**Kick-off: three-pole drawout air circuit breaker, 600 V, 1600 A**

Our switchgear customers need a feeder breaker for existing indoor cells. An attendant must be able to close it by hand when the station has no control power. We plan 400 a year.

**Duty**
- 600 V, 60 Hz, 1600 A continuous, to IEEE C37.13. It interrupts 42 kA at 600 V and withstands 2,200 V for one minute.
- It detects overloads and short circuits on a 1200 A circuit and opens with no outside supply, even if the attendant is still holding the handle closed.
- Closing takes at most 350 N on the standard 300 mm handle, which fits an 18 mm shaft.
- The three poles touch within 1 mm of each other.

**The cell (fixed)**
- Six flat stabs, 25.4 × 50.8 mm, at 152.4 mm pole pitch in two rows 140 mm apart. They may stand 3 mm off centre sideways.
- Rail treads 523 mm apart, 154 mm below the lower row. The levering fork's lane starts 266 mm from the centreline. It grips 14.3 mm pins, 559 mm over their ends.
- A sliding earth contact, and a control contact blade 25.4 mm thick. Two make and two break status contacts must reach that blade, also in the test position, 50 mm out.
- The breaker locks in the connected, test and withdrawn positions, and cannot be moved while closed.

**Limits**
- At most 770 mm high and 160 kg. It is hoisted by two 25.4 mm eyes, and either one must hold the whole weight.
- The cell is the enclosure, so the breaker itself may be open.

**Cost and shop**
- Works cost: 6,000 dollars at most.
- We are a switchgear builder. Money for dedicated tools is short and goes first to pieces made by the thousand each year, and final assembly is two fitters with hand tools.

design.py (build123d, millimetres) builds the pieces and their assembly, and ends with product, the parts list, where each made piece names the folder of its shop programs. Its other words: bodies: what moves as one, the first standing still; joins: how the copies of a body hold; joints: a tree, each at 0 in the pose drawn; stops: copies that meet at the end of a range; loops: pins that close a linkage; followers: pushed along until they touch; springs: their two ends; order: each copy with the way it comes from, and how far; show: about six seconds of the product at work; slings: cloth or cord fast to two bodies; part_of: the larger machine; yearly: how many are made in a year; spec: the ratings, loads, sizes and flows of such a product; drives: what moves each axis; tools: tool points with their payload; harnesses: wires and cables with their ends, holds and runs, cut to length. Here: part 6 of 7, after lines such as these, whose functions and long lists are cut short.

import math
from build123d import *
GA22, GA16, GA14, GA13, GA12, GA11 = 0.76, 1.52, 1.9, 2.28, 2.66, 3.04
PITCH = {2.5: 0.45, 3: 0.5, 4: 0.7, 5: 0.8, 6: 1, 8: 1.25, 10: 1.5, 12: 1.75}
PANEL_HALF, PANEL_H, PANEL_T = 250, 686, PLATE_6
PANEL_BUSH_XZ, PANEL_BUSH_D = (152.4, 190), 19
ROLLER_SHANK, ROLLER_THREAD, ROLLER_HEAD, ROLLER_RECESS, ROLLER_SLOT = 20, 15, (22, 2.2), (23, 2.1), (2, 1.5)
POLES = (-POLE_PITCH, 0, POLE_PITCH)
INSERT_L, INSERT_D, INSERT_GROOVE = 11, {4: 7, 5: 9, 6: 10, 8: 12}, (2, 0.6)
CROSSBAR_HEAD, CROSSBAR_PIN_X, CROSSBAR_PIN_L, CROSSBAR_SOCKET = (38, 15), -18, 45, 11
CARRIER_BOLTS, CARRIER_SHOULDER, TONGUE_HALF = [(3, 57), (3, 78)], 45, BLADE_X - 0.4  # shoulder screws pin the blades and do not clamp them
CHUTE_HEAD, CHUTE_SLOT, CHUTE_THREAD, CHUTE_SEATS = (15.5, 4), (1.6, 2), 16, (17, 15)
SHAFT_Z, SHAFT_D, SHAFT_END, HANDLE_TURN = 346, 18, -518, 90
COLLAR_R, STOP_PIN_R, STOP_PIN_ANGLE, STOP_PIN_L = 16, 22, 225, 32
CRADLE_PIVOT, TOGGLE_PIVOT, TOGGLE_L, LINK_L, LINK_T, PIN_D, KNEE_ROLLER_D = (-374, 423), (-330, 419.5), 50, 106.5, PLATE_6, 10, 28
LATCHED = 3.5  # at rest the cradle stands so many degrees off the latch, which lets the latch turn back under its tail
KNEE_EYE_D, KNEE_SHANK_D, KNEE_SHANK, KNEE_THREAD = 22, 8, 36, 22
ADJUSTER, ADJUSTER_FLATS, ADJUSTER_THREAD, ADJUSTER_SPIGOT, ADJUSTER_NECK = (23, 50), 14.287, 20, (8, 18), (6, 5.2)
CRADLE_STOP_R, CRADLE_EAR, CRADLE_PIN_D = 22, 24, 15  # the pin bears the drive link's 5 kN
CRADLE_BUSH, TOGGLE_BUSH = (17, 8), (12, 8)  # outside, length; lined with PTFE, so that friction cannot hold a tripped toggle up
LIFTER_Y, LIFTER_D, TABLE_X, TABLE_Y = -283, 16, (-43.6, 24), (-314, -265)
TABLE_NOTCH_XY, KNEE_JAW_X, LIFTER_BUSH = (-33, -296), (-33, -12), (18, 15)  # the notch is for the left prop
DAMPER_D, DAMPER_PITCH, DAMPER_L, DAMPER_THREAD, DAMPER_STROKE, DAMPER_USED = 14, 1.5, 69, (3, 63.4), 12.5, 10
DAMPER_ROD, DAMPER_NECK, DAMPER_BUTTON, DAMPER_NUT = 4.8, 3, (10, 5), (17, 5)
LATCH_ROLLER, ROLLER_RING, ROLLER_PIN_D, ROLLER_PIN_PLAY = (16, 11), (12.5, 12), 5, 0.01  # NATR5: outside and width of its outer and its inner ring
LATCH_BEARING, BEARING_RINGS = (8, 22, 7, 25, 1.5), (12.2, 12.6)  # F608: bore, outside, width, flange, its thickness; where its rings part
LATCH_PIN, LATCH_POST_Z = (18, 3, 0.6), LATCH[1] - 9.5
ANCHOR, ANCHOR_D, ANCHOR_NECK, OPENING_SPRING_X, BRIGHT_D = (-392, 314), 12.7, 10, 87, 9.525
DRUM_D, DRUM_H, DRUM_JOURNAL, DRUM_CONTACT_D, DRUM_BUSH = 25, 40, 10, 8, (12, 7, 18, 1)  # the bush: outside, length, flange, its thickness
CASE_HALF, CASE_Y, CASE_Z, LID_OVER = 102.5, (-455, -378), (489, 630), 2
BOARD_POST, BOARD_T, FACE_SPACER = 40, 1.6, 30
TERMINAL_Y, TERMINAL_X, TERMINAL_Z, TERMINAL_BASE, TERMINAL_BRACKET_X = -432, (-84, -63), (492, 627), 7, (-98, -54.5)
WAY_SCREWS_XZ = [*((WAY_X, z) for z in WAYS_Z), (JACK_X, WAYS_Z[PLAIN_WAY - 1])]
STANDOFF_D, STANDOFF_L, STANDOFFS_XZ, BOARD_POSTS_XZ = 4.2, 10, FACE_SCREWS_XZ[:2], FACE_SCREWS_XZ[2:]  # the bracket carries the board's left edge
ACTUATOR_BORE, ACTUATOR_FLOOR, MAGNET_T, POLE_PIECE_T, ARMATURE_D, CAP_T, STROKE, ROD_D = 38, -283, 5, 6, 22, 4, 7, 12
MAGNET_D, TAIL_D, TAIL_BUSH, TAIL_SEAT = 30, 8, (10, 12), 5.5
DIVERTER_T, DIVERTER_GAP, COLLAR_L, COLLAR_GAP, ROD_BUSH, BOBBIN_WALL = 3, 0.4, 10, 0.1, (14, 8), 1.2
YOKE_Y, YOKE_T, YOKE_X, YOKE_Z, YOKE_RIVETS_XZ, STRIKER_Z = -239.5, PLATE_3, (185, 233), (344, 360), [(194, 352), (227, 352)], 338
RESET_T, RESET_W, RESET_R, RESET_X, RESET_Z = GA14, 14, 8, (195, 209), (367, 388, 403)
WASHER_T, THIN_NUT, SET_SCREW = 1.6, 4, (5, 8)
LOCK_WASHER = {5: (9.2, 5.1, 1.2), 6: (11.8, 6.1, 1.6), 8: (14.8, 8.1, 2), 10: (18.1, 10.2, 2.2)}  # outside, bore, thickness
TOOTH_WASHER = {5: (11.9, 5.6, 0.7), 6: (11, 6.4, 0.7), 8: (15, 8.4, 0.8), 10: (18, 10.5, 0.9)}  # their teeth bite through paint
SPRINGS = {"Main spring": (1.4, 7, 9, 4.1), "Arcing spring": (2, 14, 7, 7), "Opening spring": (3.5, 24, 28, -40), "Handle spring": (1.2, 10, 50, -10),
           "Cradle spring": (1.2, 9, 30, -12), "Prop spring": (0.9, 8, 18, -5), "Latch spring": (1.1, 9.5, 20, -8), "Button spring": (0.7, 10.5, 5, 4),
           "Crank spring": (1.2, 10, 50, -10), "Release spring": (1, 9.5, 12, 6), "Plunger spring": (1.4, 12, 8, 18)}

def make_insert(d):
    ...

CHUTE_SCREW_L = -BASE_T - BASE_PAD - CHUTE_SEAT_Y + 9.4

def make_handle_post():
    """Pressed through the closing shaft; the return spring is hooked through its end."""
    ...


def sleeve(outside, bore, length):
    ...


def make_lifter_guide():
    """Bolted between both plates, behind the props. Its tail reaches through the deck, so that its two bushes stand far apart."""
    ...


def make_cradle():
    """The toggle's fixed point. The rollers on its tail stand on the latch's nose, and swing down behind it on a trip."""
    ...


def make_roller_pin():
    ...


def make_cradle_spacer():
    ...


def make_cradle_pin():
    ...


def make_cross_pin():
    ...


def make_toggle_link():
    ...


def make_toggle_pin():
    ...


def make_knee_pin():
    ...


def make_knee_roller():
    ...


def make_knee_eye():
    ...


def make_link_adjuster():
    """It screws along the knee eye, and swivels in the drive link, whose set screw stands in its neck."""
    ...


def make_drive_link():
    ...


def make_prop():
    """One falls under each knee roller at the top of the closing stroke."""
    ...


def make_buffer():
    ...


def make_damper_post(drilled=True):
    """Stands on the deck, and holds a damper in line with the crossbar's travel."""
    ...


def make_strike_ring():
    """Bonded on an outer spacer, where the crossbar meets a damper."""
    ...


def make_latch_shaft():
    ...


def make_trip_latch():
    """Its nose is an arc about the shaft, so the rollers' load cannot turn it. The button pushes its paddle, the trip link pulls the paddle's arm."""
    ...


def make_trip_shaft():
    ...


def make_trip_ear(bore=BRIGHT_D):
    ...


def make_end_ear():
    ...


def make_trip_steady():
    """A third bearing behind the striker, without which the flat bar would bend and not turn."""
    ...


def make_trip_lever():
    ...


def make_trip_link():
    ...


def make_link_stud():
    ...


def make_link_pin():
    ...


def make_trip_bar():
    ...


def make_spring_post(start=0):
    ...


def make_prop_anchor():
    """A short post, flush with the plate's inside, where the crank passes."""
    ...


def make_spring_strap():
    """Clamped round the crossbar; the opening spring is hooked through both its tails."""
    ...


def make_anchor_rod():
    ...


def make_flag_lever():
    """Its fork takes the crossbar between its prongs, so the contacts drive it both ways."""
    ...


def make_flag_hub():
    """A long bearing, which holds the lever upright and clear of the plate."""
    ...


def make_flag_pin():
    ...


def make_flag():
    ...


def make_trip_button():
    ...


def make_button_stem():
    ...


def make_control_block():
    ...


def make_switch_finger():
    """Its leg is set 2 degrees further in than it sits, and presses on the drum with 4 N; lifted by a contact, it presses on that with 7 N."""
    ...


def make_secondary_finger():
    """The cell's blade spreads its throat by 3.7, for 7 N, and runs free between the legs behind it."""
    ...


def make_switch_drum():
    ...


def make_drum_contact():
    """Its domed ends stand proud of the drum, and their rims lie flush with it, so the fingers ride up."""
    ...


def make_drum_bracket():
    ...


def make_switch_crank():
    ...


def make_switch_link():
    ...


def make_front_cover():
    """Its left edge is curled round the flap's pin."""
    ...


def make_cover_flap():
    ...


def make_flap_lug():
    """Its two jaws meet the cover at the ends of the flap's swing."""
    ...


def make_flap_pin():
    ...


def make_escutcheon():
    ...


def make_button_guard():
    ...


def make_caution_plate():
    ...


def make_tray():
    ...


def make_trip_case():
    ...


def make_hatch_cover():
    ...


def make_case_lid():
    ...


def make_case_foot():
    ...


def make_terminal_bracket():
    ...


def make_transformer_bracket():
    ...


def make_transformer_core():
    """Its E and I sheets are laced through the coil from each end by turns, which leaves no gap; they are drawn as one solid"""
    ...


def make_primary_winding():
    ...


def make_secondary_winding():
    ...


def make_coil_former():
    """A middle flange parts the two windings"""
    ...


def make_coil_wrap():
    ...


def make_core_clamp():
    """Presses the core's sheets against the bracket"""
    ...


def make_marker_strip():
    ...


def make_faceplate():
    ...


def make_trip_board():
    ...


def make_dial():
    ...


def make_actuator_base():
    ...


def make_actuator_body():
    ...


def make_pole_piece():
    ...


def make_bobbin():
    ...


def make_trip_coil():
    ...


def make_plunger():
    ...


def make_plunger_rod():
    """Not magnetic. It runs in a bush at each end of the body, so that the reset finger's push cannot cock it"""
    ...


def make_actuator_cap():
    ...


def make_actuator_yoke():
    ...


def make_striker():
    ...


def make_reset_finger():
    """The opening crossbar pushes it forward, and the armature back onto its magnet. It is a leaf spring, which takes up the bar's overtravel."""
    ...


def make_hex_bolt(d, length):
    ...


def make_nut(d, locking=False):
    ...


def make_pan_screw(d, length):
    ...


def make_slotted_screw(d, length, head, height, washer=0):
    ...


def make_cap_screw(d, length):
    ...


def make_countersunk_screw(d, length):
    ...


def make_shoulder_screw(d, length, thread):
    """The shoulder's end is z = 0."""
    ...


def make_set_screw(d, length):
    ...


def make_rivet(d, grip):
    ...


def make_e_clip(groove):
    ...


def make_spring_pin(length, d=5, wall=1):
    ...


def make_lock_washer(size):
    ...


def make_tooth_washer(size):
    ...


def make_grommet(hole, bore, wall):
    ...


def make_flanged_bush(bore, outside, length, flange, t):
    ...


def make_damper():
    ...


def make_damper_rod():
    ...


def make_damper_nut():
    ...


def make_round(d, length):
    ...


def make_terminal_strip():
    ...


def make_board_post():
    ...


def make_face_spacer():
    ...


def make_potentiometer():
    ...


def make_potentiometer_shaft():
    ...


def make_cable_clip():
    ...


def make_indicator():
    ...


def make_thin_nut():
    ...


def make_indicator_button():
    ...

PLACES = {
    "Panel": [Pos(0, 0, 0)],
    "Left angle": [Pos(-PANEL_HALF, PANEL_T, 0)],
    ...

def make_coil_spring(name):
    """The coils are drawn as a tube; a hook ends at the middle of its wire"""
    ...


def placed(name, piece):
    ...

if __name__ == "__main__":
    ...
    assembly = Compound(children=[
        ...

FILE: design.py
        *placed("Jaw screw", make_pan_screw(4, 10)),  # Jaw screw
        *placed("Lifter clip", make_e_clip(12)),  # Lifter clip
        *placed("Lifter guide", make_lifter_guide()),  # Lifter guide
        *placed("Lifter bush", sleeve(LIFTER_BUSH[0], LIFTER_D, LIFTER_BUSH[1])),  # Lifter bush
        *placed("Guide bolt", make_hex_bolt(8, 16)),  # Guide bolt
        *placed("Cross pin", make_cross_pin()),  # Cross pin
        *placed("Cross pin screw", make_hex_bolt(6, 16)),  # Cross pin screw
        *placed("Cradle", make_cradle()),  # Cradle
        *placed("Cradle bush", sleeve(CRADLE_BUSH[0], CRADLE_PIN_D, CRADLE_BUSH[1])),  # Cradle bush
        *placed("Toggle bush", sleeve(TOGGLE_BUSH[0], PIN_D, TOGGLE_BUSH[1])),  # Toggle bush
        *placed("Cradle pin", make_cradle_pin()),  # Cradle pin
        *placed("Cradle spacer", make_cradle_spacer()),  # Cradle spacer
        *placed("Toggle link", make_toggle_link()),  # Toggle link
        *placed("Toggle pin", make_toggle_pin()),  # Toggle pin
        *placed("Toggle clip", make_e_clip(8)),  # Toggle clip
        *placed("Knee pin", make_knee_pin()),  # Knee pin
        *placed("Knee roller", make_knee_roller()),  # Knee roller
        *placed("Knee eye", make_knee_eye()),  # Knee eye
        *placed("Link locknut", make_thin_nut()),  # Link locknut
        *placed("Link adjuster", make_link_adjuster()),  # Link adjuster
        *placed("Drive link", make_drive_link()),  # Drive link
        *placed("Link screw", make_set_screw(*SET_SCREW)),  # Link screw
        *placed("Prop", make_prop()),  # Prop
        *placed("Prop stud", make_shoulder_screw(10, 10, 8)),  # Prop stud
        *placed("Prop nut", make_nut(8)),  # Prop nut
        *placed("Buffer pin", make_cradle_pin()),  # Buffer pin
        *placed("Buffer", make_buffer()),  # Buffer
        *placed("Damper post", make_damper_post()),  # Damper post
        *placed("Damper washer", make_lock_washer(8)),  # Damper washer
        *placed("Damper bolt", make_cap_screw(8, 20)),  # Damper bolt
        *placed("Damper", make_damper()),  # Damper
        *placed("Damper rod", make_damper_rod()),  # Damper rod
        *placed("Damper nut", make_damper_nut()),  # Damper nut
        *placed("Strike ring", make_strike_ring()),  # Strike ring
        *placed("Roller pin", make_roller_pin()),  # Roller pin
        *placed("Latch roller", sleeve(LATCH_ROLLER[0], ROLLER_RING[0] + 0.2, LATCH_ROLLER[1])),  # Latch roller
        *placed("Latch roller ring", sleeve(ROLLER_RING[0], ROLLER_PIN_D, ROLLER_RING[1])),  # Latch roller ring
        *placed("Roller pin clip", make_e_clip(4)),  # Roller pin clip
        *placed("Latch shaft", make_latch_shaft()),  # Latch shaft
        *placed("Latch bearing", make_flanged_bush(BEARING_RINGS[1], *LATCH_BEARING[1:])),  # Latch bearing
        *placed("Latch bearing ring", sleeve(BEARING_RINGS[0], LATCH_BEARING[0], LATCH_BEARING[2])),  # Latch bearing ring
        *placed("Trip latch", make_trip_latch()),  # Trip latch
        *placed("Latch pin", make_spring_pin(*LATCH_PIN)),  # Latch pin
        *placed("Trip shaft", make_trip_shaft()),  # Trip shaft
        *placed("Trip lever", make_trip_lever()),  # Trip lever
        *placed("Trip link", make_trip_link()),  # Trip link
        *placed("Link pin", make_link_pin()),  # Link pin
        *placed("Trip bar", make_trip_bar()),  # Trip bar
        *placed("Trip ear", make_trip_ear()),  # Trip ear
        *placed("End ear", make_end_ear()),  # End ear
        *placed("Trip steady", make_trip_steady()),  # Trip steady
        *placed("Steady screw", make_hex_bolt(5, 10)),  # Steady screw
        *placed("Trip shaft clip", make_e_clip(8)),  # Trip shaft clip
        *placed("Link stud", make_link_stud()),  # Link stud
        *placed("Link clip", make_e_clip(6)),  # Link clip
        *placed("Spring post", make_spring_post()),  # Spring post
        *placed("Crank post", make_spring_post()),  # Crank post
        *placed("Cradle post", make_spring_post()),  # Cradle post
        *placed("Prop post", make_spring_post()),  # Prop post
        *placed("Prop anchor", make_prop_anchor()),  # Prop anchor
        *placed("Latch post", make_spring_post()),  # Latch post
        *placed("Release post", make_spring_post()),  # Release post
        *placed("Handle post", make_handle_post()),  # Handle post
        *placed("Anchor rod", make_anchor_rod()),  # Anchor rod
        *placed("Anchor clip", make_e_clip(ANCHOR_NECK)),  # Anchor clip
        *placed("Spring strap", make_spring_strap()),  # Spring strap
        *placed("Strap screw", make_pan_screw(4, 10)),  # Strap screw
        *placed("Strap nut", make_nut(4)),  # Strap nut
        *placed("Flag lever", make_flag_lever()),  # Flag lever
        *placed("Flag hub", make_flag_hub()),  # Flag hub
        *placed("Flag pin", make_flag_pin()),  # Flag pin
        *placed("Open flag", make_flag()),  # Open flag
        *placed("Closed flag", make_flag()),  # Closed flag
        *placed("Trip button", make_trip_button()),  # Trip button
        *placed("Button stem", make_button_stem()),  # Button stem
        *placed("Button clip", make_e_clip(6)),  # Button clip
        *placed("Control block", make_control_block()),  # Control block
        *placed("Control insert", make_insert(4)),  # Control insert
        *placed("Switch finger", make_switch_finger()),  # Switch finger
        *placed("Secondary finger", make_secondary_finger()),  # Secondary finger
        *placed("Finger screw", make_pan_screw(2.9, 9.5)),  # Finger screw
        *placed("Control terminal screw", make_pan_screw(4, 8)),  # Control terminal screw
        *placed("Control block screw", make_pan_screw(4, 22)),  # Control block screw
        *placed("Drum bracket", make_drum_bracket()),  # Drum bracket
        *placed("Drum bush", make_flanged_bush(DRUM_JOURNAL, *DRUM_BUSH)),  # Drum bush
        *placed("Switch drum", make_switch_drum()),  # Switch drum
        *placed("Drum contact", make_drum_contact()),  # Drum contact
        *placed("Switch crank", make_switch_crank()),  # Switch crank
        *placed("Drum pin", make_spring_pin(20, 3, 0.6)),  # Drum pin
        *placed("Switch stud", make_shoulder_screw(6, 10, 5)),  # Switch stud
        *placed("Switch link", make_switch_link()),  # Switch link
        *placed("Front cover", make_front_cover()),  # Front cover
        *placed("Cover flap", make_cover_flap()),  # Cover flap
        *placed("Flap lug", make_flap_lug()),  # Flap lug
        *placed("Flap pin", make_flap_pin()),  # Flap pin
        *placed("Escutcheon", make_escutcheon()),  # Escutcheon
        *placed("Button guard", make_button_guard()),  # Button guard
        *placed("Cover washer", make_tooth_washer(5)),  # Cover washer
        *placed("Cover screw", make_slotted_screw(5, 10, 9.5, 3)),  # Cover screw
        *placed("Caution plate", make_caution_plate()),  # Caution plate
        *placed("Tray", make_tray()),  # Tray
        *placed("Tray washer", make_lock_washer(5)),  # Tray washer
        *placed("Tray bolt", make_hex_bolt(5, 14)),  # Tray bolt
        *placed("Case foot", make_case_foot()),  # Case foot
        *placed("Trip case", make_trip_case()),  # Trip case
        *placed("Case lid", make_case_lid()),  # Case lid
        *placed("Hatch cover", make_hatch_cover()),  # Hatch cover
        *placed("Hatch screw", make_pan_screw(3, 5)),  # Hatch screw
        *placed("Case grommet", make_grommet(14, 10, GA16)),  # Case grommet
        *placed("Transformer core", make_transformer_core()),  # Transformer core
        *placed("Coil former", make_coil_former()),  # Coil former
        *placed("Primary winding", make_primary_winding()),  # Primary winding
        *placed("Secondary winding", make_secondary_winding()),  # Secondary winding
        *placed("Coil wrap", make_coil_wrap()),  # Coil wrap
        *placed("Core clamp", make_core_clamp()),  # Core clamp
        *placed("Transformer screw", make_pan_screw(2.5, 20)),  # Transformer screw
        *placed("Board standoff", sleeve(STANDOFF_D, 3, STANDOFF_L)),  # Board standoff
        *placed("Terminal bracket", make_terminal_bracket()),  # Terminal bracket
        *placed("Transformer bracket", make_transformer_bracket()),  # Transformer bracket
        *placed("Terminal strip", make_terminal_strip()),  # Terminal strip
        *placed("Strip nut", make_flanged_bush(3, STANDOFF_D, 2.4, 6.3, 1.5)),  # Strip nut
        *placed("Strip screw", make_pan_screw(3, 12)),  # Strip screw
        *placed("Terminal screw", make_slotted_screw(3, 6, 6.8, 2.2)),  # Terminal screw
        *placed("Marker strip", make_marker_strip()),  # Marker strip
        *placed("Earth stud", make_pan_screw(4, 12)),  # Earth stud
        *placed("Earth nut", make_nut(4)),  # Earth nut
        *placed("Board post", make_board_post()),  # Board post
        *placed("Post screw", make_pan_screw(3, 8)),  # Post screw
        *placed("Trip board", make_trip_board()),  # Trip board
        *placed("Potentiometer", make_potentiometer()),  # Potentiometer
        *placed("Potentiometer shaft", make_potentiometer_shaft()),  # Potentiometer shaft
        *placed("Dial", make_dial()),  # Dial
        *placed("Face spacer", make_face_spacer()),  # Face spacer
        *placed("Faceplate", make_faceplate()),  # Faceplate
        *placed("Face screw", make_pan_screw(3, 8)),  # Face screw
        *placed("Indicator", make_indicator()),  # Indicator
        *placed("Indicator nut", make_thin_nut()),  # Indicator nut
        *placed("Indicator button", make_indicator_button()),  # Indicator button
        *placed("Actuator base", make_actuator_base()),  # Actuator base
        *placed("Actuator body", make_actuator_body()),  # Actuator body
        *placed("Actuator bolt", make_hex_bolt(6, 20)),  # Actuator bolt
        *placed("Bonding washer", make_tooth_washer(6)),  # Bonding washer
        *placed("Actuator nut", make_nut(6, True)),  # Actuator nut
        *placed("Actuator washer", sleeve(18, 6.4, WASHER_T)),  # Actuator washer
        *placed("Actuator screw", make_pan_screw(5, 16)),  # Actuator screw
        *placed("Tab screw", make_pan_screw(4, 8)),  # Tab screw
        *placed("Magnet", sleeve(MAGNET_D, TAIL_BUSH[0], MAGNET_T)),  # Magnet
        *placed("Pole piece", make_pole_piece()),  # Pole piece
        *placed("Bobbin", make_bobbin()),  # Bobbin
        *placed("Trip coil", make_trip_coil()),  # Trip coil
        *placed("Plunger", make_plunger()),  # Plunger
        *placed("Plunger rod", make_plunger_rod()),  # Plunger rod
        *placed("Tail bush", sleeve(TAIL_BUSH[0], TAIL_D, TAIL_BUSH[1])),  # Tail bush
        *placed("Actuator cap", make_actuator_cap()),  # Actuator cap
        *placed("Rod bush", sleeve(ROD_BUSH[0], ROD_D, ROD_BUSH[1])),  # Rod bush
        *placed("Actuator yoke", make_actuator_yoke()),  # Actuator yoke
        *placed("Yoke screw", make_countersunk_screw(5, 12)),  # Yoke screw
        *placed("Yoke pin", make_round(4, 24)),  # Yoke pin
        *placed("Striker", make_striker()),  # Striker
        *placed("Reset finger", make_reset_finger()),  # Reset finger
        *placed("Yoke rivet", make_rivet(3, YOKE_T + RESET_T)),  # Yoke rivet
        *placed("Panel grommet", make_grommet(PANEL_BUSH_D, 12.7, PANEL_T)),  # Panel grommet
        *placed("Cable clip", make_cable_clip()),  # Cable clip
        *placed("Clip screw", make_pan_screw(4, 10)),  # Clip screw
        *placed("Main spring", make_coil_spring("Main spring")),  # Main spring
        *placed("Arcing spring", make_coil_spring("Arcing spring")),  # Arcing spring
        *placed("Opening spring", make_coil_spring("Opening spring")),  # Opening spring

        *placed("Handle spring", make_coil_spring("Handle spring")),  # Handle spring
        *placed("Cradle spring", make_coil_spring("Cradle spring")),  # Cradle spring
        *placed("Prop spring", make_coil_spring("Prop spring")),  # Prop spring
        *placed("Latch spring", make_coil_spring("Latch spring")),  # Latch spring
        *placed("Crank spring", make_coil_spring("Crank spring")),  # Crank spring
        *placed("Button spring", make_coil_spring("Button spring")),  # Button spring
        *placed("Release spring", make_coil_spring("Release spring")),  # Release spring
        *placed("Plunger spring", make_coil_spring("Plunger spring")),  # Plunger spring
    ])


# The product
STEEL, SHEET, TURNED, HARD = "mild steel S235", "steel DC01", "free-cutting steel 11SMnPb30", "alloy steel 42CrMo4"
COPPER, CHROME_COPPER, BRASS, ALUMINIUM = "copper ETP", "copper CuCr1Zr", "brass C360", "aluminium 5052-H32"
ZINC, SILVER_PAINT, BLACK_PAINT, BLACK, ARC_BOARD = "zinc steel", "#bcc2cc paint", "#17181a paint", "#1b1c1f plastic", "#d6d0c4 plastic"
RED_BOARD, VARNISH = "#8a3324 plastic", "#c2b257 plastic"
CHROMATE, YELLOW_ZINC = "#6b6650 zinc steel", "#b5a766 zinc steel"  # olive and yellow passivation
POTENTIOMETER, INDICATOR = "PCB potentiometer 9 mm, 100k linear, M7 bush, D shaft 15", "pop-out trip indicator 24 V 480 ohm, push to reset, for an 8 mm hole"
BALL_BEARING = "flanged ball bearing F608-ZZ, 8 x 22 x 7, flange 25 x 1.5, 1370 N static"
TRACK_ROLLER = "needle bearing track roller NATR5-PP, 5 x 16 x 12, 3300 N static"
SHOCK_ABSORBER = "industrial shock absorber M14 x 1.5, stroke 12.5, 20 N m"
X, Y, Z = [1, 0, 0], [0, 1, 0], [0, 0, 1]
NEG_X, NEG_Y, NEG_Z = [-1, 0, 0], [0, -1, 0], [0, 0, -1]
PHASES = (1, 2, 3)


def made(name, material, finish, folder=None, **more):
    return {name: {"folder": folder or name.lower().replace(" ", "_"), "material": material, "finish": finish, **more}}


def unit(name, material, finish, grams, **more):
    return {"bought": name, "material": material, "finish": finish, "grams": grams, **more}


def thread(male, d, pitch, end, start=0):
    return {"male": male, "d": d, "pitch": pitch, "from": [0, 0, start], "to": [0, 0, end]}


def slotted(head, d, pitch, length, grams):
    return unit(f"slotted {head} screw M{d} x {length}", "steel", ZINC, grams, threads=[thread(True, d, pitch, -length)])


def shoulder(d, length, size, pitch, grams):
    return unit(f"shoulder screw {d} x {length}, M{size}, ISO 7379, 12.9", "steel", "blackened steel", grams, threads=[thread(True, size, pitch, -size - 5)])


def pivot_bolt(d, length, grams):
    return unit(f"socket cap screw ISO 4762 M{d} x {length}, 8.8, with a plain shank", "steel", ZINC, grams, threads=[thread(True, d, PITCH[d], -length, 2 * d + 12 - length)])


def lock_washer(size, grams):
    outside, bore, t = LOCK_WASHER[size]
    return unit(f"spring lock washer M{size}, DIN 127 B, {bore} x {outside} x {t}", "spring steel", ZINC, grams)


def tooth_washer(size, grams):
    outside, bore, t = TOOTH_WASHER[size]
    return unit(f"external-tooth lock washer M{size}, DIN 6797 A, {bore} x {outside} x {t}", "spring steel", ZINC, grams)


def metal_locknut(d, grams):
    return unit(f"all-metal hexagon lock nut ISO 7042 M{d}", "steel", ZINC, grams, threads=[thread(False, d, PITCH[d], d)])


def lined_bush(bore, outside, length, grams):
    return unit(f"wrapped composite bush {bore} x {outside} x {length}", "mild steel strip with sintered bronze and PTFE lining", "tin-plated steel", grams)


def spring_pin(length, grams):
    return unit(f"slotted spring pin ISO 8752 5 x {length}, heavy duty, 17.54 kN", "spring steel", "oiled spring steel", grams)


def every(*names):
    return [f"{name}-{k}" for name in names for k in range(1, len(PLACES[name]) + 1)]


def share(k, parts, *names):
    """The k-th of so many equal shares of each piece's copies."""
    return [copy for name in names for copy in every(name)[(k - 1) * len(PLACES[name]) // parts:k * len(PLACES[name]) // parts]]


def pole(k, *names):
    return share(k, len(POLES), *names)


def joined(name, host, how):
    return [[copy, each, how] for k, each in enumerate(every(host), 1) for copy in share(k, len(PLACES[host]), name)]


def put(copies, way=None, travel=40, **more):
    return {"put": [copies] if isinstance(copies, str) else copies, **({"from": way, "travel": travel} if way else {}), **more}


def from_sides(name, travel=40, inside=False):
    return [put(share(k, 2, name), way, travel) for k, way in zip((1, 2), (X, NEG_X) if inside else (NEG_X, X))]


def group(name, *sequence):
    return {"group": name, "steps": list(sequence)}


def hinge(name, on, moves, at, axis, limits=None, **more):
    return {"name": name, "type": "hinge", "on": on, "moves": moves, "at": list(at), "axis": axis, **({"range": limits} if limits else {}), **more}


def slide(name, moves, at, axis, travel, **more):
    return {"name": name, "type": "slide", "on": "frame", "moves": moves, "at": list(at), "axis": axis, "range": [0, travel], **more}


WAY_THREADS = [{"male": False, "d": 3, "pitch": 0.5, "from": [x - TERMINAL_X[0], -TERMINAL_BASE, z - CASE_Z[0]], "to": [x - TERMINAL_X[0], -1, z - CASE_Z[0]]}
               for x, z in WAY_SCREWS_XZ]
PIECES = {
    **made("Panel", STEEL, SILVER_PAINT),
    **made("Left angle", STEEL, SILVER_PAINT),
    **made("Right angle", STEEL, SILVER_PAINT),
    **made("Lifting lug", STEEL, SILVER_PAINT),
    **made("Earth shoe", COPPER, "tin-plated copper"),
    **made("Side arm", "structural steel S355", SILVER_PAINT),
    **made("Platform", STEEL, SILVER_PAINT),
    **made("Foot", STEEL, SILVER_PAINT),
    **made("Platform floor", STEEL, SILVER_PAINT),
    **made("Middle rib", STEEL, SILVER_PAINT),
    **made("Backing bar", STEEL, SILVER_PAINT),
    **made("End rib", STEEL, SILVER_PAINT),
    **made("Left rail", STEEL, SILVER_PAINT),
    **made("Right rail", STEEL, SILVER_PAINT),
    **made("Levering pin", STEEL, SILVER_PAINT),
    **made("Roller stud", "steel C45", ZINC, threads=[thread(True, 10, PITCH[10], -ROLLER_SHANK, ROLLER_THREAD - ROLLER_SHANK)]),
    **made("Roller", "steel C45", ZINC),
    **made("Maker plate", ALUMINIUM, "white paint"),
    **made("Rating plate", "brass C260", "#8f8a60 paint"),
    **made("Release lever", "structural steel S355", ZINC),
    **made("Release tooth", "structural steel S355", ZINC),
    **made("Release block", STEEL, SILVER_PAINT),
    **made("Release cheek", STEEL, SILVER_PAINT),
    **made("Release guide", STEEL, SILVER_PAINT),
    **made("Pole base", "BMC", BLACK),
    **made("Base insert", BRASS, "brass", "insert_m8"),
    **made("Chute insert", BRASS, "brass", "insert_m6", threads=[thread(False, 6, 1, -INSERT_L)]),
    **made("Lower stud", COPPER, "silver"),
    **made("Upper stud", COPPER, "silver"),
    **made("Stud cleat", CHROME_COPPER, "silver"),
    **made("Contact head", CHROME_COPPER, "silver"),
    **made("Finger cage", "stainless steel 304", "stainless steel"),
    **made("Cleat insert", BRASS, "brass", "insert_m8"),
    **made("Main finger", COPPER, "silver"),
    **made("Main tip", "silver contact AgNi", "silver"),
    **made("Arc horn", COPPER, "copper"),
    **made("Fixed arcing tip", "tungsten-copper contact", "bronze", "arcing_tip"),
    **made("Contact arm", COPPER, "silver"),
    **made("Contact bridge", COPPER, "silver"),
    **made("Bridge facing", "silver contact AgNi", "silver"),
    **made("Arcing finger", COPPER, "copper"),
    **made("Arcing bush", "G10 laminate", RED_BOARD),
    **made("Hinge sleeve", "stainless steel 304", "stainless steel"),
    **made("Moving arcing tip", "tungsten-copper contact", "bronze", "arcing_tip"),
    **made("Carrier", "BMC", BLACK),
    **made("Follow insert", BRASS, "brass", "insert_m5"),
    **made("Follow pad", "rubber FKM", "black rubber"),  # 75 Shore A
    **made("Crossbar sleeve", "phenolic laminate", BLACK),
    **made("Crossbar core", "alloy steel 42CrMo4", "blackened steel"),
    **made("Crossbar head", "phenolic laminate", BLACK),
    **made("Crossbar plug", "phenolic laminate", BLACK),
    **made("Outer spacer", "phenolic laminate", BLACK),
    **made("Inner spacer", "phenolic laminate", BLACK),
    **made("Link spacer", "phenolic laminate", BLACK),
    **made("Hinge housing", "BMC", BLACK),
    **made("Housing insert", BRASS, "brass", "insert_m8"),
    **made("Guard insert", BRASS, "brass", "insert_m6"),
    **made("Pole guard", "phenolic laminate", "#4a4130 plastic"),
    **made("Phase barrier", "BMC", BLACK),
    **made("Barrier insert", BRASS, "brass", "insert_m5"),
    **made("Stud brace", "GPO-3 laminate", RED_BOARD),
    **made("Brace post", TURNED, ZINC),
    **made("Cluster frame", "stainless steel 304", "stainless steel"),
    **made("Cluster bush", BRASS, "brass"),
    **made("Cluster finger", COPPER, "silver"),
    **made("Cluster spring", "stainless spring steel 301", "stainless steel", flexible=True),
    **made("Sensor core", "grain-oriented electrical steel", "steel"),
    **made("Sensor winding", "copper winding", "copper"),
    **made("Sensor lead", COPPER, "copper"),
    **made("Sensor body", "cast epoxy", "#5b2a1e plastic"),
    **made("Sensor terminal", BRASS, "brass", "insert_m4"),
    **made("Chute shell", "BMC", BLACK),
    **made("Left liner", "GPO-3 laminate", ARC_BOARD),
    **made("Right liner", "GPO-3 laminate", ARC_BOARD),
    **made("Splitter plate", SHEET, ZINC),
    **made("Cooler plate", SHEET, ZINC),
    **made("End baffle", "GPO-3 laminate", ARC_BOARD),
    **made("Chute screw", "cold-heading steel C10C", ZINC, threads=[thread(True, 6, 1, -CHUTE_SCREW_L, CHUTE_THREAD - CHUTE_SCREW_L)]),
    **made("Left plate", STEEL, CHROMATE),
    **made("Right plate", STEEL, CHROMATE),
    **made("Mechanism foot", STEEL, CHROMATE),
    **made("Front block", STEEL, ZINC),
    **made("Rear block", STEEL, ZINC),
    **made("Front plate", STEEL, BLACK_PAINT),
    **made("Closing shaft", "steel C45", ZINC),
    **made("Handle hub", TURNED, BLACK_PAINT),
    **made("Stop collar", "steel C45", ZINC),
    **made("Crank", "steel C45", ZINC),
    **made("Crank roller", HARD, "blackened steel"),
    **made("Lifter table", HARD, "blackened steel"),
    **made("Lifter rod", "steel C45", "blackened steel"),
    **made("Crank jaw", STEEL, ZINC),
    **made("Knee jaw", STEEL, ZINC),
    **made("Lifter guide", STEEL, ZINC),
    **made("Cross pin", HARD, "blackened steel"),
    **made("Cradle", HARD, "blackened steel"),
    **made("Cradle pin", HARD, "blackened steel"),
    **made("Cradle spacer", TURNED, ZINC),
    **made("Toggle link", "steel C45", ZINC),
    **made("Toggle pin", HARD, "blackened steel"),
    **made("Knee pin", HARD, "blackened steel"),
    **made("Knee roller", HARD, "blackened steel"),
    **made("Knee eye", HARD, "blackened steel", threads=[thread(True, KNEE_SHANK_D, PITCH[KNEE_SHANK_D], KNEE_SHANK, KNEE_SHANK - KNEE_THREAD)]),
    **made("Link adjuster", "steel C45", ZINC, threads=[thread(False, KNEE_SHANK_D, PITCH[KNEE_SHANK_D], ADJUSTER_THREAD - 2)]),
    **made("Drive link", "G10 laminate", RED_BOARD),
    **made("Prop", HARD, "blackened steel"),
    **made("Buffer pin", HARD, "blackened steel", "cradle_pin"),
    **made("Buffer", "rubber PU", "black rubber"),  # 90 Shore A
    **made("Damper post", STEEL, CHROMATE),
    **made("Strike ring", HARD, "blackened steel"),
    **made("Roller pin", HARD, "blackened steel"),
    **made("Latch shaft", HARD, "blackened steel"),
    **made("Trip latch", HARD, "blackened steel"),
    **made("Trip shaft", "steel C45", ZINC),
    **made("Trip lever", STEEL, ZINC),
    **made("Trip link", STEEL, ZINC),
    **made("Link pin", TURNED, ZINC),
    **made("Trip bar", STEEL, ZINC),
    **made("Trip ear", STEEL, ZINC),
    **made("End ear", STEEL, ZINC),
    **made("Trip steady", STEEL, ZINC),
    **made("Link stud", TURNED, ZINC),
    **made("Spring post", TURNED, ZINC),
    **made("Crank post", TURNED, ZINC, "spring_post"),
    **made("Cradle post", TURNED, ZINC, "spring_post"),
    **made("Prop post", TURNED, ZINC, "spring_post"),
    **made("Prop anchor", TURNED, ZINC),
    **made("Latch post", TURNED, ZINC, "spring_post"),
    **made("Release post", TURNED, ZINC, "spring_post"),
    **made("Handle post", TURNED, ZINC),
    **made("Anchor rod", "steel C45", ZINC),
    **made("Spring strap", SHEET, ZINC),
    **made("Flag lever", SHEET, ZINC),
    **made("Flag hub", BRASS, "brass"),
    **made("Flag pin", TURNED, ZINC),
    **made("Open flag", "PC", "#12a088 plastic", "flag"),
    **made("Closed flag", "PC", "#c0281e plastic", "flag"),
    **made("Trip button", "PC V0", "#c8452c plastic"),
    **made("Button stem", TURNED, ZINC),
    **made("Control block", "BMC", BLACK),
    **made("Control insert", BRASS, "brass", "insert_m4"),
    **made("Switch finger", "phosphor bronze", "silver", flexible=True),
    **made("Secondary finger", "phosphor bronze", "silver"),
    **made("Drum bracket", STEEL, ZINC),
    **made("Switch drum", "phenolic laminate", "#4a4130 plastic"),
    **made("Drum contact", COPPER, "silver"),
    **made("Switch crank", STEEL, ZINC),
    **made("Switch link", "G10 laminate", RED_BOARD),
    **made("Front cover", SHEET, BLACK_PAINT),
    **made("Cover flap", SHEET, BLACK_PAINT),
    **made("Flap lug", STEEL, ZINC),
    **made("Flap pin", "steel C45", "blackened steel"),
    **made("Escutcheon", SHEET, BLACK_PAINT),
    **made("Button guard", SHEET, ZINC),
    **made("Caution plate", ALUMINIUM, "#dfe0d8 paint"),
    **made("Tray", STEEL, CHROMATE),
    **made("Case foot", STEEL, CHROMATE),
    **made("Trip case", SHEET, CHROMATE),
    **made("Case lid", SHEET, CHROMATE),
    **made("Hatch cover", SHEET, CHROMATE),
    **made("Terminal bracket", SHEET, "#35342e paint"),
    **made("Transformer bracket", SHEET, CHROMATE),
    **made("Transformer core", "grain-oriented electrical steel", "steel"),
    **made("Coil former", "PBT-GF30 V0", VARNISH),
    **made("Primary winding", "copper winding", "copper"),
    **made("Secondary winding", "copper winding", "copper"),
    **made("Coil wrap", "insulation winding", VARNISH),
    **made("Core clamp", SHEET, ZINC),
    **made("Marker strip", "vulcanised fibre", "#c9b79c plastic"),
    **made("Trip board", "FR4", "green plastic"),
    **made("Dial", "ABS V0", "#d8d4bf plastic"),
    **made("Faceplate", ALUMINIUM, "#151c28 paint"),
    **made("Actuator base", STEEL, YELLOW_ZINC),
    **made("Actuator body", STEEL, BLACK_PAINT),
    **made("Pole piece", TURNED, ZINC),
    **made("Bobbin", "acetal (POM)", "white plastic"),
    **made("Trip coil", "copper winding", "copper"),
    **made("Plunger", STEEL, ZINC),
    **made("Plunger rod", "stainless steel 304", "stainless steel"),
    **made("Actuator cap", TURNED, ZINC),
    **made("Actuator yoke", STEEL, YELLOW_ZINC),
    **made("Striker", STEEL, YELLOW_ZINC),
    **made("Reset finger", "spring steel", CHROMATE),
    **{name: made(name, "spring steel", ZINC)[name] for name in SPRINGS},

    "Angle bolt": {"bought": "ISO4017 M10x30"},
    "Angle washer": lock_washer(10, 2.6),
    "Angle nut": {"bought": "ISO4032 M10"},
    "Earth washer": tooth_washer(10, 0.9),
    "Earth bolt": {"bought": "ISO4017 M10x35"},
    "Arm bolt": {"bought": "ISO4017 M10x25"},
    "Arm dowel": {"bought": "ISO2338 8x12"},
    "Arm bolt washer": tooth_washer(10, 0.9),
    "Arm washer": tooth_washer(10, 0.9),
    "Arm nut": {"bought": "ISO4032 M10"},
    "Roller washer": lock_washer(10, 2.5),
    "Roller nut": {"bought": "ISO4032 M10"},
    "Plate rivet": {"bought": "RIVET 2.5x5.52"},
    "Plate screw": slotted("pan", 4, 0.7, 8, 1.4),
    "Release pivot": shoulder(8, 20, 6, 1, 15),
    "Release nut": {"bought": "ISO4032 M6", "finish": "blackened steel"},
    "Interlock screw": {"bought": "ISO4017 M6x40"},
    "Interlock nut": {"bought": "ISO7040 M6"},
    "Base washer": lock_washer(8, 1.6),
    "Base bolt": {"bought": "ISO4017 M8x20"},
    "Cleat screw": {"bought": "ISO10642 M8x18"},
    "Head washer": lock_washer(8, 1.6),
    "Head screw": {"bought": "ISO4762 M8x40"},
    "Cage screw": {"bought": "ISO7045 M4x8"},
    "Horn washer": unit("conical spring washer DIN 6796 M8, 18 x 8.4 x 2, drawn flat", "spring steel", "blackened steel", 3.1),
    "Horn screw": {"bought": "ISO4762 M8x25"},
    "Hinge disc spring": unit("disc spring DIN 2093 B 28, 28 x 14.2 x 1, 1.8 high free, set to 1110 N", "spring steel", "blackened steel", 3.6),
    "Hinge washer": unit("large washer ISO 7093 M8, 8.4 x 24 x 2", "steel", ZINC, 6.2),
    "Hinge bolt": pivot_bolt(8, 60, 28),
    "Hinge nut": metal_locknut(8, 5),
    "Arcing shunt": unit("flexible copper braid 20 x 3, 50 mm2, 110 long, with pressed ends", "copper braid", "copper", 48),
    "Shunt washer": lock_washer(6, 0.8),
    "Shunt screw": {"bought": "ISO4762 M6x16"},
    "Carrier bolt": shoulder(8, CARRIER_SHOULDER, 6, PITCH[6], 25),
    "Carrier nut": metal_locknut(6, 2.5),
    "Arcing bolt": pivot_bolt(8, 60, 28),
    "Arcing nut": metal_locknut(8, 5),
    "Follow screw": {"bought": "ISO7045 M5x16", "finish": "blackened steel"},
    "Crossbar pin": spring_pin(CROSSBAR_PIN_L, 4.2),
    "Housing washer": lock_washer(8, 1.6),
    "Housing bolt": {"bought": "ISO4017 M8x20"},
    "Guard screw": slotted("washer-head", 6, 1, 14, 8),
    "Barrier screw": {"bought": "ISO7045 M5x16"},
    "Brace washer": {"bought": "ISO7089 M8"},
    "Brace screw": {"bought": "ISO4762 M8x25"},
    "Cluster screw": {"bought": "ISO4762 M6x20"},
    "Sensor screw": {"bought": "ISO4762 M6x90"},
    "Sensor washer": {"bought": "ISO7089 M6"},
    "Sensor terminal screw": {"bought": "ISO7045 M4x8"},
    "Mechanism bolt": {"bought": "ISO4017 M10x30"},
    "Mechanism washer": tooth_washer(10, 0.9),
    "Mechanism dowel": {"bought": "ISO2338 10x20"},
    "Damper": unit(SHOCK_ABSORBER, "steel", "blackened steel", 57, threads=[thread(True, DAMPER_D, DAMPER_PITCH, -DAMPER_THREAD[1], -DAMPER_THREAD[0])]),
    "Damper rod": unit(SHOCK_ABSORBER, "hardened steel", "chrome", 7.2),
    "Damper nut": unit("shock absorber lock nut M14 x 1.5, 17 across flats, 5 high", "steel", "blackened steel", 4.5, threads=[thread(False, DAMPER_D, DAMPER_PITCH, DAMPER_NUT[1])]),
    "Damper washer": lock_washer(8, 1.6),
    "Damper bolt": {"bought": "ISO4762 M8x20"},
    "Block bolt": {"bought": "ISO4017 M8x16"},
    "Shaft bush": unit("sintered bronze bush 18 x 24 x 18", "sintered bronze SINT-A50, oil-soaked", "bronze", 23.5),
    "Front plate screw": {"bought": "ISO10642 M6x16"},
    "Hub pin": spring_pin(40, 3.7),
    "Crank pin": spring_pin(28, 2.6),
    "Collar pin": spring_pin(2 * COLLAR_R, 3),
    "Stop pin": unit(f"slotted spring pin ISO 8752 {PIN_D} x {STOP_PIN_L}, heavy duty, 70.16 kN", "spring steel", "oiled spring steel", 12),
    "Crank shim": unit("shim ring 8 x 14 x 1, steel, DIN 988", "steel", "steel", 0.8),
    "Crank stud": shoulder(10, 10, 8, 1.25, 20),
    "Jaw screw": {"bought": "ISO7045 M4x10"},
    "Lifter clip": {"bought": "DIN6799 12"},
    "Lifter bush": lined_bush(LIFTER_D, *LIFTER_BUSH, 6),
    "Guide bolt": {"bought": "ISO4017 M8x16"},
    "Cross pin screw": {"bought": "ISO4017 M6x16"},
    "Cradle bush": lined_bush(CRADLE_PIN_D, *CRADLE_BUSH, 3),
    "Toggle bush": lined_bush(PIN_D, *TOGGLE_BUSH, 2),
    "Toggle clip": {"bought": "DIN6799 8"},
    "Link locknut": {"bought": "ISO4035 M8"},
    "Link screw": {"bought": "ISO4026 M5x8"},
    "Prop stud": shoulder(10, 10, 8, 1.25, 20),
    "Prop nut": {"bought": "ISO4032 M8"},
    "Latch roller": unit(TRACK_ROLLER, "bearing steel 100Cr6", "steel", 5),
    "Latch roller ring": unit(TRACK_ROLLER, "bearing steel 100Cr6", "steel", 9),
    "Roller pin clip": {"bought": "DIN6799 4"},
    "Latch bearing": unit(BALL_BEARING, "bearing steel 100Cr6", "steel", 3),
    "Latch bearing ring": unit(BALL_BEARING, "bearing steel 100Cr6", "steel", 1.4),
    "Latch pin": unit("slotted spring pin ISO 8752 3 x 18, heavy duty, 6.32 kN", "spring steel", "oiled spring steel", 0.6),
    "Trip shaft clip": {"bought": "DIN6799 8"},
    "Steady screw": {"bought": "ISO4017 M5x10"},
    "Link clip": {"bought": "DIN6799 6"},
    "Anchor clip": {"bought": "DIN6799 10"},
    "Strap screw": {"bought": "ISO7045 M4x10"},
    "Strap nut": {"bought": "ISO4032 M4"},
    "Button clip": {"bought": "DIN6799 6"},
    "Finger screw": {"bought": "TAPPING 2.9x9.5"},
    "Control terminal screw": {"bought": "ISO7045 M4x8"},
    "Control block screw": {"bought": "ISO7045 M4x22"},
    "Drum bush": unit("flanged plain bush 10 x 12 x 7, flange 18, plastic", "filled pa6 with solid lubricant", "dark grey plastic", 0.56),
    "Drum pin": unit("slotted spring pin ISO 8752 3 x 20, heavy duty, 6.32 kN", "spring steel", "oiled spring steel", 0.7),
    "Switch stud": shoulder(6, 10, 5, 0.8, 6),
    "Cover washer": unit("external-tooth lock washer no. 12, ASME B18.21.1, 5.6 x 11.9 x 0.7", "spring steel", ZINC, 0.3),
    "Cover screw": slotted("pan", 5, 0.8, 10, 3),
    "Tray washer": lock_washer(5, 0.4),
    "Tray bolt": {"bought": "ISO4017 M5x14"},
    "Hatch screw": {"bought": "ISO7045 M3x5"},
    "Case grommet": unit("rubber grommet for a 14 mm hole, 14 x 10, 1.5 mm panel", "rubber", "black rubber", 1.1, flexible=True),
    "Transformer screw": {"bought": "ISO7045 M2.5x20"},
    "Board standoff": {"bought": "STANDOFF M3x10"},
    "Terminal strip": unit("feed-through barrier terminal strip, 12 ways at 9.525 with test sockets, 300 V 20 A", "bakelite", BLACK, 70, threads=WAY_THREADS),
    "Strip nut": {"bought": "CLINCH M3"},
    "Strip screw": {"bought": "ISO7045 M3x12"},
    "Terminal screw": slotted("binding-head", 3, 0.5, 6, 0.8),
    "Earth stud": {"bought": "ISO7045 M4x12"},
    "Earth nut": {"bought": "ISO4032 M4", "finish": "brass"},
    "Board post": unit("hexagon standoff M3 x 40, female-female, 5.5 across flats, brass", "brass", "brass", 8.2,
                       threads=[thread(False, 3, 0.5, 8), thread(False, 3, 0.5, BOARD_POST - 8, BOARD_POST)]),
    "Post screw": {"bought": "ISO7045 M3x8"},
    "Potentiometer": unit(POTENTIOMETER, "zinc", ZINC, 4),
    "Potentiometer shaft": unit(POTENTIOMETER, "aluminium", "aluminium", 1.2),
    "Face spacer": unit("hexagon standoff M3 x 30, male-female, 5.5 across flats, brass", "brass", "brass", 6.6,
                        threads=[thread(True, 3, 0.5, -8), thread(False, 3, 0.5, FACE_SPACER - 8, FACE_SPACER)]),
    "Face screw": {"bought": "ISO7045 M3x8"},
    "Indicator": unit(INDICATOR, "brass", "#3a3030 plastic", 5, threads=[thread(True, 8, 0.75, -10)]),
    "Indicator nut": {"bought": "ISO4035 M8x0.75"},
    "Indicator button": unit(INDICATOR, "PC", "#6e3f3c plastic", 0.5),
    "Actuator bolt": {"bought": "ISO4017 M6x20"},
    "Bonding washer": tooth_washer(6, 0.25),
    "Actuator nut": {"bought": "ISO7040 M6"},
    "Actuator washer": unit("large washer ISO 7093 M6, 6.4 x 18 x 1.6", "steel", ZINC, 2.8),
    "Actuator screw": {"bought": "ISO7045 M5x16"},
    "Tab screw": {"bought": "ISO7045 M4x8"},
    "Magnet": unit("ring magnet 30 x 10 x 5, magnetised along, neodymium N35", "neodymium", "nickel", 24),
    "Rod bush": lined_bush(ROD_D, *ROD_BUSH, 2.4),
    "Tail bush": lined_bush(TAIL_D, *TAIL_BUSH, 2.5),
    "Yoke screw": {"bought": "ISO10642 M5x12"},
    "Yoke pin": {"bought": "ISO2338 4x24"},
    "Yoke rivet": {"bought": "RIVET 3x6.7"},
    "Panel grommet": unit("rubber grommet for a 19 mm hole, 19 x 12.7, 9.5 mm panel", "rubber", "black rubber", 3, flexible=True),
    "Cable clip": unit("nylon P-clip 8 mm, 10 wide, M4, black", "PA66", "black plastic", 0.8),
    "Clip screw": {"bought": "ISO7045 M4x10"},
}

BODIES = {
    "frame": ["Panel-1"],
    "arms": every("Contact arm", "Contact bridge", "Bridge facing", "Hinge disc spring", "Hinge bolt", "Hinge nut", "Carrier", "Carrier bolt", "Carrier nut",
                  "Follow insert", "Follow screw", "Crossbar sleeve", "Crossbar core", "Crossbar head", "Crossbar plug", "Crossbar pin", "Arcing spring",
                  "Spring strap", "Strap screw", "Strap nut", "Outer spacer", "Inner spacer", "Link spacer", "Hinge sleeve", "Hinge washer", "Arcing bush",
                  "Arcing shunt", "Shunt washer", "Shunt screw", "Arcing bolt", "Arcing nut", "Follow pad", "Strike ring"),
    **{f"damper rod {k}": [f"Damper rod-{k}"] for k in (1, 2)},
    **{f"main contact {k}": pole(k, "Main finger", "Main tip") for k in PHASES},  # the bridge rocks them alike, each on a spring of its own
    **{f"arcing contact {k}": pole(k, "Arcing finger", "Moving arcing tip") for k in PHASES},
    "closing shaft": every("Closing shaft", "Handle hub", "Hub pin", "Crank pin", "Handle post", "Stop collar", "Collar pin"),
    "crank": every("Crank", "Crank shim", "Crank roller", "Crank stud", "Crank post"),
    "lifter": every("Lifter table", "Lifter rod", "Lifter clip", "Crank jaw", "Knee jaw", "Jaw screw"),
    "cradle": every("Cradle", "Cradle bush", "Toggle bush", "Cradle post", "Roller pin", "Latch roller ring", "Roller pin clip"),
    **{f"latch roller {k}": [f"Latch roller-{k}"] for k in (1, 2)},
    "toggle": every("Toggle link", "Toggle pin", "Toggle clip", "Knee pin", "Knee roller"),
    "drive link": every("Knee eye", "Link locknut", "Link adjuster", "Drive link", "Link screw"),
    **{f"prop {k}": share(k, 2, "Prop", "Prop post") for k in (1, 2)},
    "latch": every("Latch shaft", "Latch bearing ring", "Trip latch", "Latch pin", "Latch post"),
    "trip link": every("Trip link"),
    "trip bar": every("Trip bar", "Trip lever", "Trip ear", "End ear", "Link pin"),
    "flag": every("Flag lever", "Flag hub", "Open flag", "Closed flag"),
    "switch link": every("Switch link"),
    "switch drum": every("Switch drum", "Drum contact", "Switch crank", "Drum pin", "Switch stud"),
    "button": every("Trip button", "Button stem", "Button clip"),
    "plunger": every("Plunger", "Plunger rod", "Actuator yoke", "Yoke screw", "Striker", "Reset finger", "Yoke rivet"),
    "release lever": every("Release lever", "Release tooth", "Interlock screw", "Interlock nut"),
    "flap": every("Cover flap", "Flap lug"),
    **{f"roller {k}": [copy] for k, copy in enumerate(every("Roller"), 1)},
    **{f"dial {k}": [f"Dial-{k}", f"Potentiometer shaft-{k}"] for k in (1, 2, 3)},
    **{f"indicator {k}": [f"Indicator button-{k}"] for k in (1, 2)},
}

LEFT_POSTS, RIGHT_POSTS = ["Spring post-1", "Prop anchor-1"], [*every("Spring post", "Link stud")[1:], "Prop anchor-2"]
JOINS = [
    ["Lifting lug-1", "Left angle-1", "weld"], ["Lifting lug-2", "Right angle-1", "weld"],
    *[[copy, "Platform-1", "weld"] for copy in every("Side arm", "Foot", "Left rail", "Right rail", "Release guide", "Platform floor", "Middle rib", "End rib")],
    *joined("Backing bar", "Platform", "weld"), ["Mechanism foot-1", "Left plate-1", "weld"], ["Mechanism foot-2", "Right plate-1", "weld"],
    *joined("Mechanism dowel", "Mechanism foot", "press"), *joined("Strike ring", "Outer spacer", "glue"), *joined("Follow pad", "Carrier", "glue"),
    *joined("Middle rib", "Platform floor", "weld"), *joined("End rib", "Side arm", "weld"),
    *joined("Levering pin", "Side arm", "weld"), *joined("Release cheek", "Left rail", "weld"),
    *joined("Release block", "Left rail", "weld"), *joined("Release tooth", "Release lever", "weld"), *joined("Arm dowel", "Side arm", "press"),
    *[[copy, "Trip bar-1", "weld"] for copy in every("Trip lever", "Trip ear", "End ear")],
    *joined("Base insert", "Pole base", "overmould"), *joined("Chute insert", "Pole base", "overmould"),
    *joined("Cleat insert", "Pole base", "overmould"), *joined("Follow insert", "Carrier", "overmould"),
    *joined("Housing insert", "Hinge housing", "overmould"), *joined("Guard insert", "Hinge housing", "overmould"),
    *joined("Barrier insert", "Phase barrier", "overmould"), *joined("Control insert", "Control block", "overmould"),
    # Contacts, blades, heads, cleats and braids are silver-brazed by torch, and silvered afterwards. The heat softens plain copper, which bears
    # under 20 MPa at these joints; heads and cleats, which take the screws, are chromium copper
    *joined("Main tip", "Main finger", "solder"), *joined("Fixed arcing tip", "Arc horn", "solder"), *joined("Moving arcing tip", "Arcing finger", "solder"),
    *joined("Bridge facing", "Contact bridge", "solder"), *joined("Contact arm", "Contact bridge", "solder"),
    *joined("Stud cleat", "Lower stud", "solder"), *joined("Contact head", "Upper stud", "solder"), *joined("Arcing shunt", "Arcing finger", "solder"),
    *[[copy, "Crossbar sleeve-1", "glue"] for copy in every("Crossbar core", "Crossbar head", "Crossbar plug")], *joined("Crossbar pin", "Crossbar core", "press"),
    *joined("Sensor lead", "Sensor winding", "solder"), *joined("Sensor lead", "Sensor terminal", "solder"),
    *joined("Sensor core", "Sensor winding", "glue"),  # wound over a taped core, and bonded by the body's resin
    *joined("Sensor winding", "Sensor body", "overmould"), *joined("Sensor terminal", "Sensor body", "overmould"),
    ["Shaft bush-1", "Front block-1", "press"], ["Shaft bush-2", "Rear block-1", "press"],
    *joined("Hub pin", "Closing shaft", "press"), *joined("Crank pin", "Closing shaft", "press"), *joined("Lifter rod", "Lifter table", "press"),
    *joined("Crank post", "Crank", "press"), *joined("Cradle post", "Cradle", "press"), *joined("Prop post", "Prop", "press"), *joined("Latch post", "Latch shaft", "press"),
    *[[copy, "Left plate-1", "press"] for copy in LEFT_POSTS], *[[copy, "Right plate-1", "press"] for copy in RIGHT_POSTS],
    *joined("Release post", "Left rail", "press"), *joined("Handle post", "Closing shaft", "press"), *joined("Toggle link", "Knee pin", "press"),
    *[[pin, host, "press"] for pin, host in zip(every("Link pin", "Flag pin"), every("Trip lever", "End ear", "Left plate"))], *joined("Flag hub", "Flag lever", "press"),
    *joined("Buffer", "Buffer pin", "press"), *joined("Cradle bush", "Cradle", "press"), *joined("Toggle bush", "Cradle", "press"),
    *joined("Latch bearing ring", "Latch shaft", "press"), *joined("Latch pin", "Latch shaft", "press"), *joined("Lifter bush", "Lifter guide", "press"),
    *joined("Collar pin", "Closing shaft", "press"), *joined("Stop pin", "Front block", "press"),
    *joined("Spring strap", "Crossbar sleeve", "clamp"),
    *joined("Drum contact", "Switch drum", "press"), *joined("Drum bush", "Drum bracket", "press"), *joined("Drum pin", "Switch crank", "press"),
    *joined("Yoke pin", "Actuator cap", "press"), *joined("Button stem", "Trip button", "press"),
    *joined("Open flag", "Flag lever", "glue"), *joined("Closed flag", "Flag lever", "glue"),
    *joined("Flap pin", "Front cover", "crimp"), *joined("Flap lug", "Cover flap", "weld"), *joined("Button guard", "Escutcheon", "weld"),
    *joined("Caution plate", "Front cover", "glue"),
    *joined("Case lid", "Trip case", "weld"), *joined("Case lid", "Terminal bracket", "weld"), *joined("Case lid", "Transformer bracket", "weld"),
    *[[copy, "Case lid-1", "weld"] for copy in every("Case foot")],
    *joined("Board standoff", "Transformer bracket", "press"), *joined("Strip nut", "Terminal bracket", "press"),
    *[join for name in ("Primary winding", "Secondary winding", "Coil wrap", "Transformer core") for join in joined(name, "Coil former", "glue")],
    *joined("Marker strip", "Terminal bracket", "glue"), *joined("Potentiometer", "Trip board", "solder"),
    *joined("Dial", "Potentiometer shaft", "press"),
    *joined("Magnet", "Actuator body", "glue"), *joined("Pole piece", "Magnet", "glue"), *joined("Trip coil", "Bobbin", "linked"),
    *joined("Actuator cap", "Actuator body", "press"), *joined("Striker", "Actuator yoke", "weld"), *joined("Rod bush", "Actuator cap", "press"),
    *joined("Tail bush", "Actuator body", "press"),
    *joined("Plunger", "Plunger rod", "solder"),  # silver-brazed by induction
]

CLOSED = {"handle": HANDLE_TURN, "overrun": 0, "cradle": LATCHED}
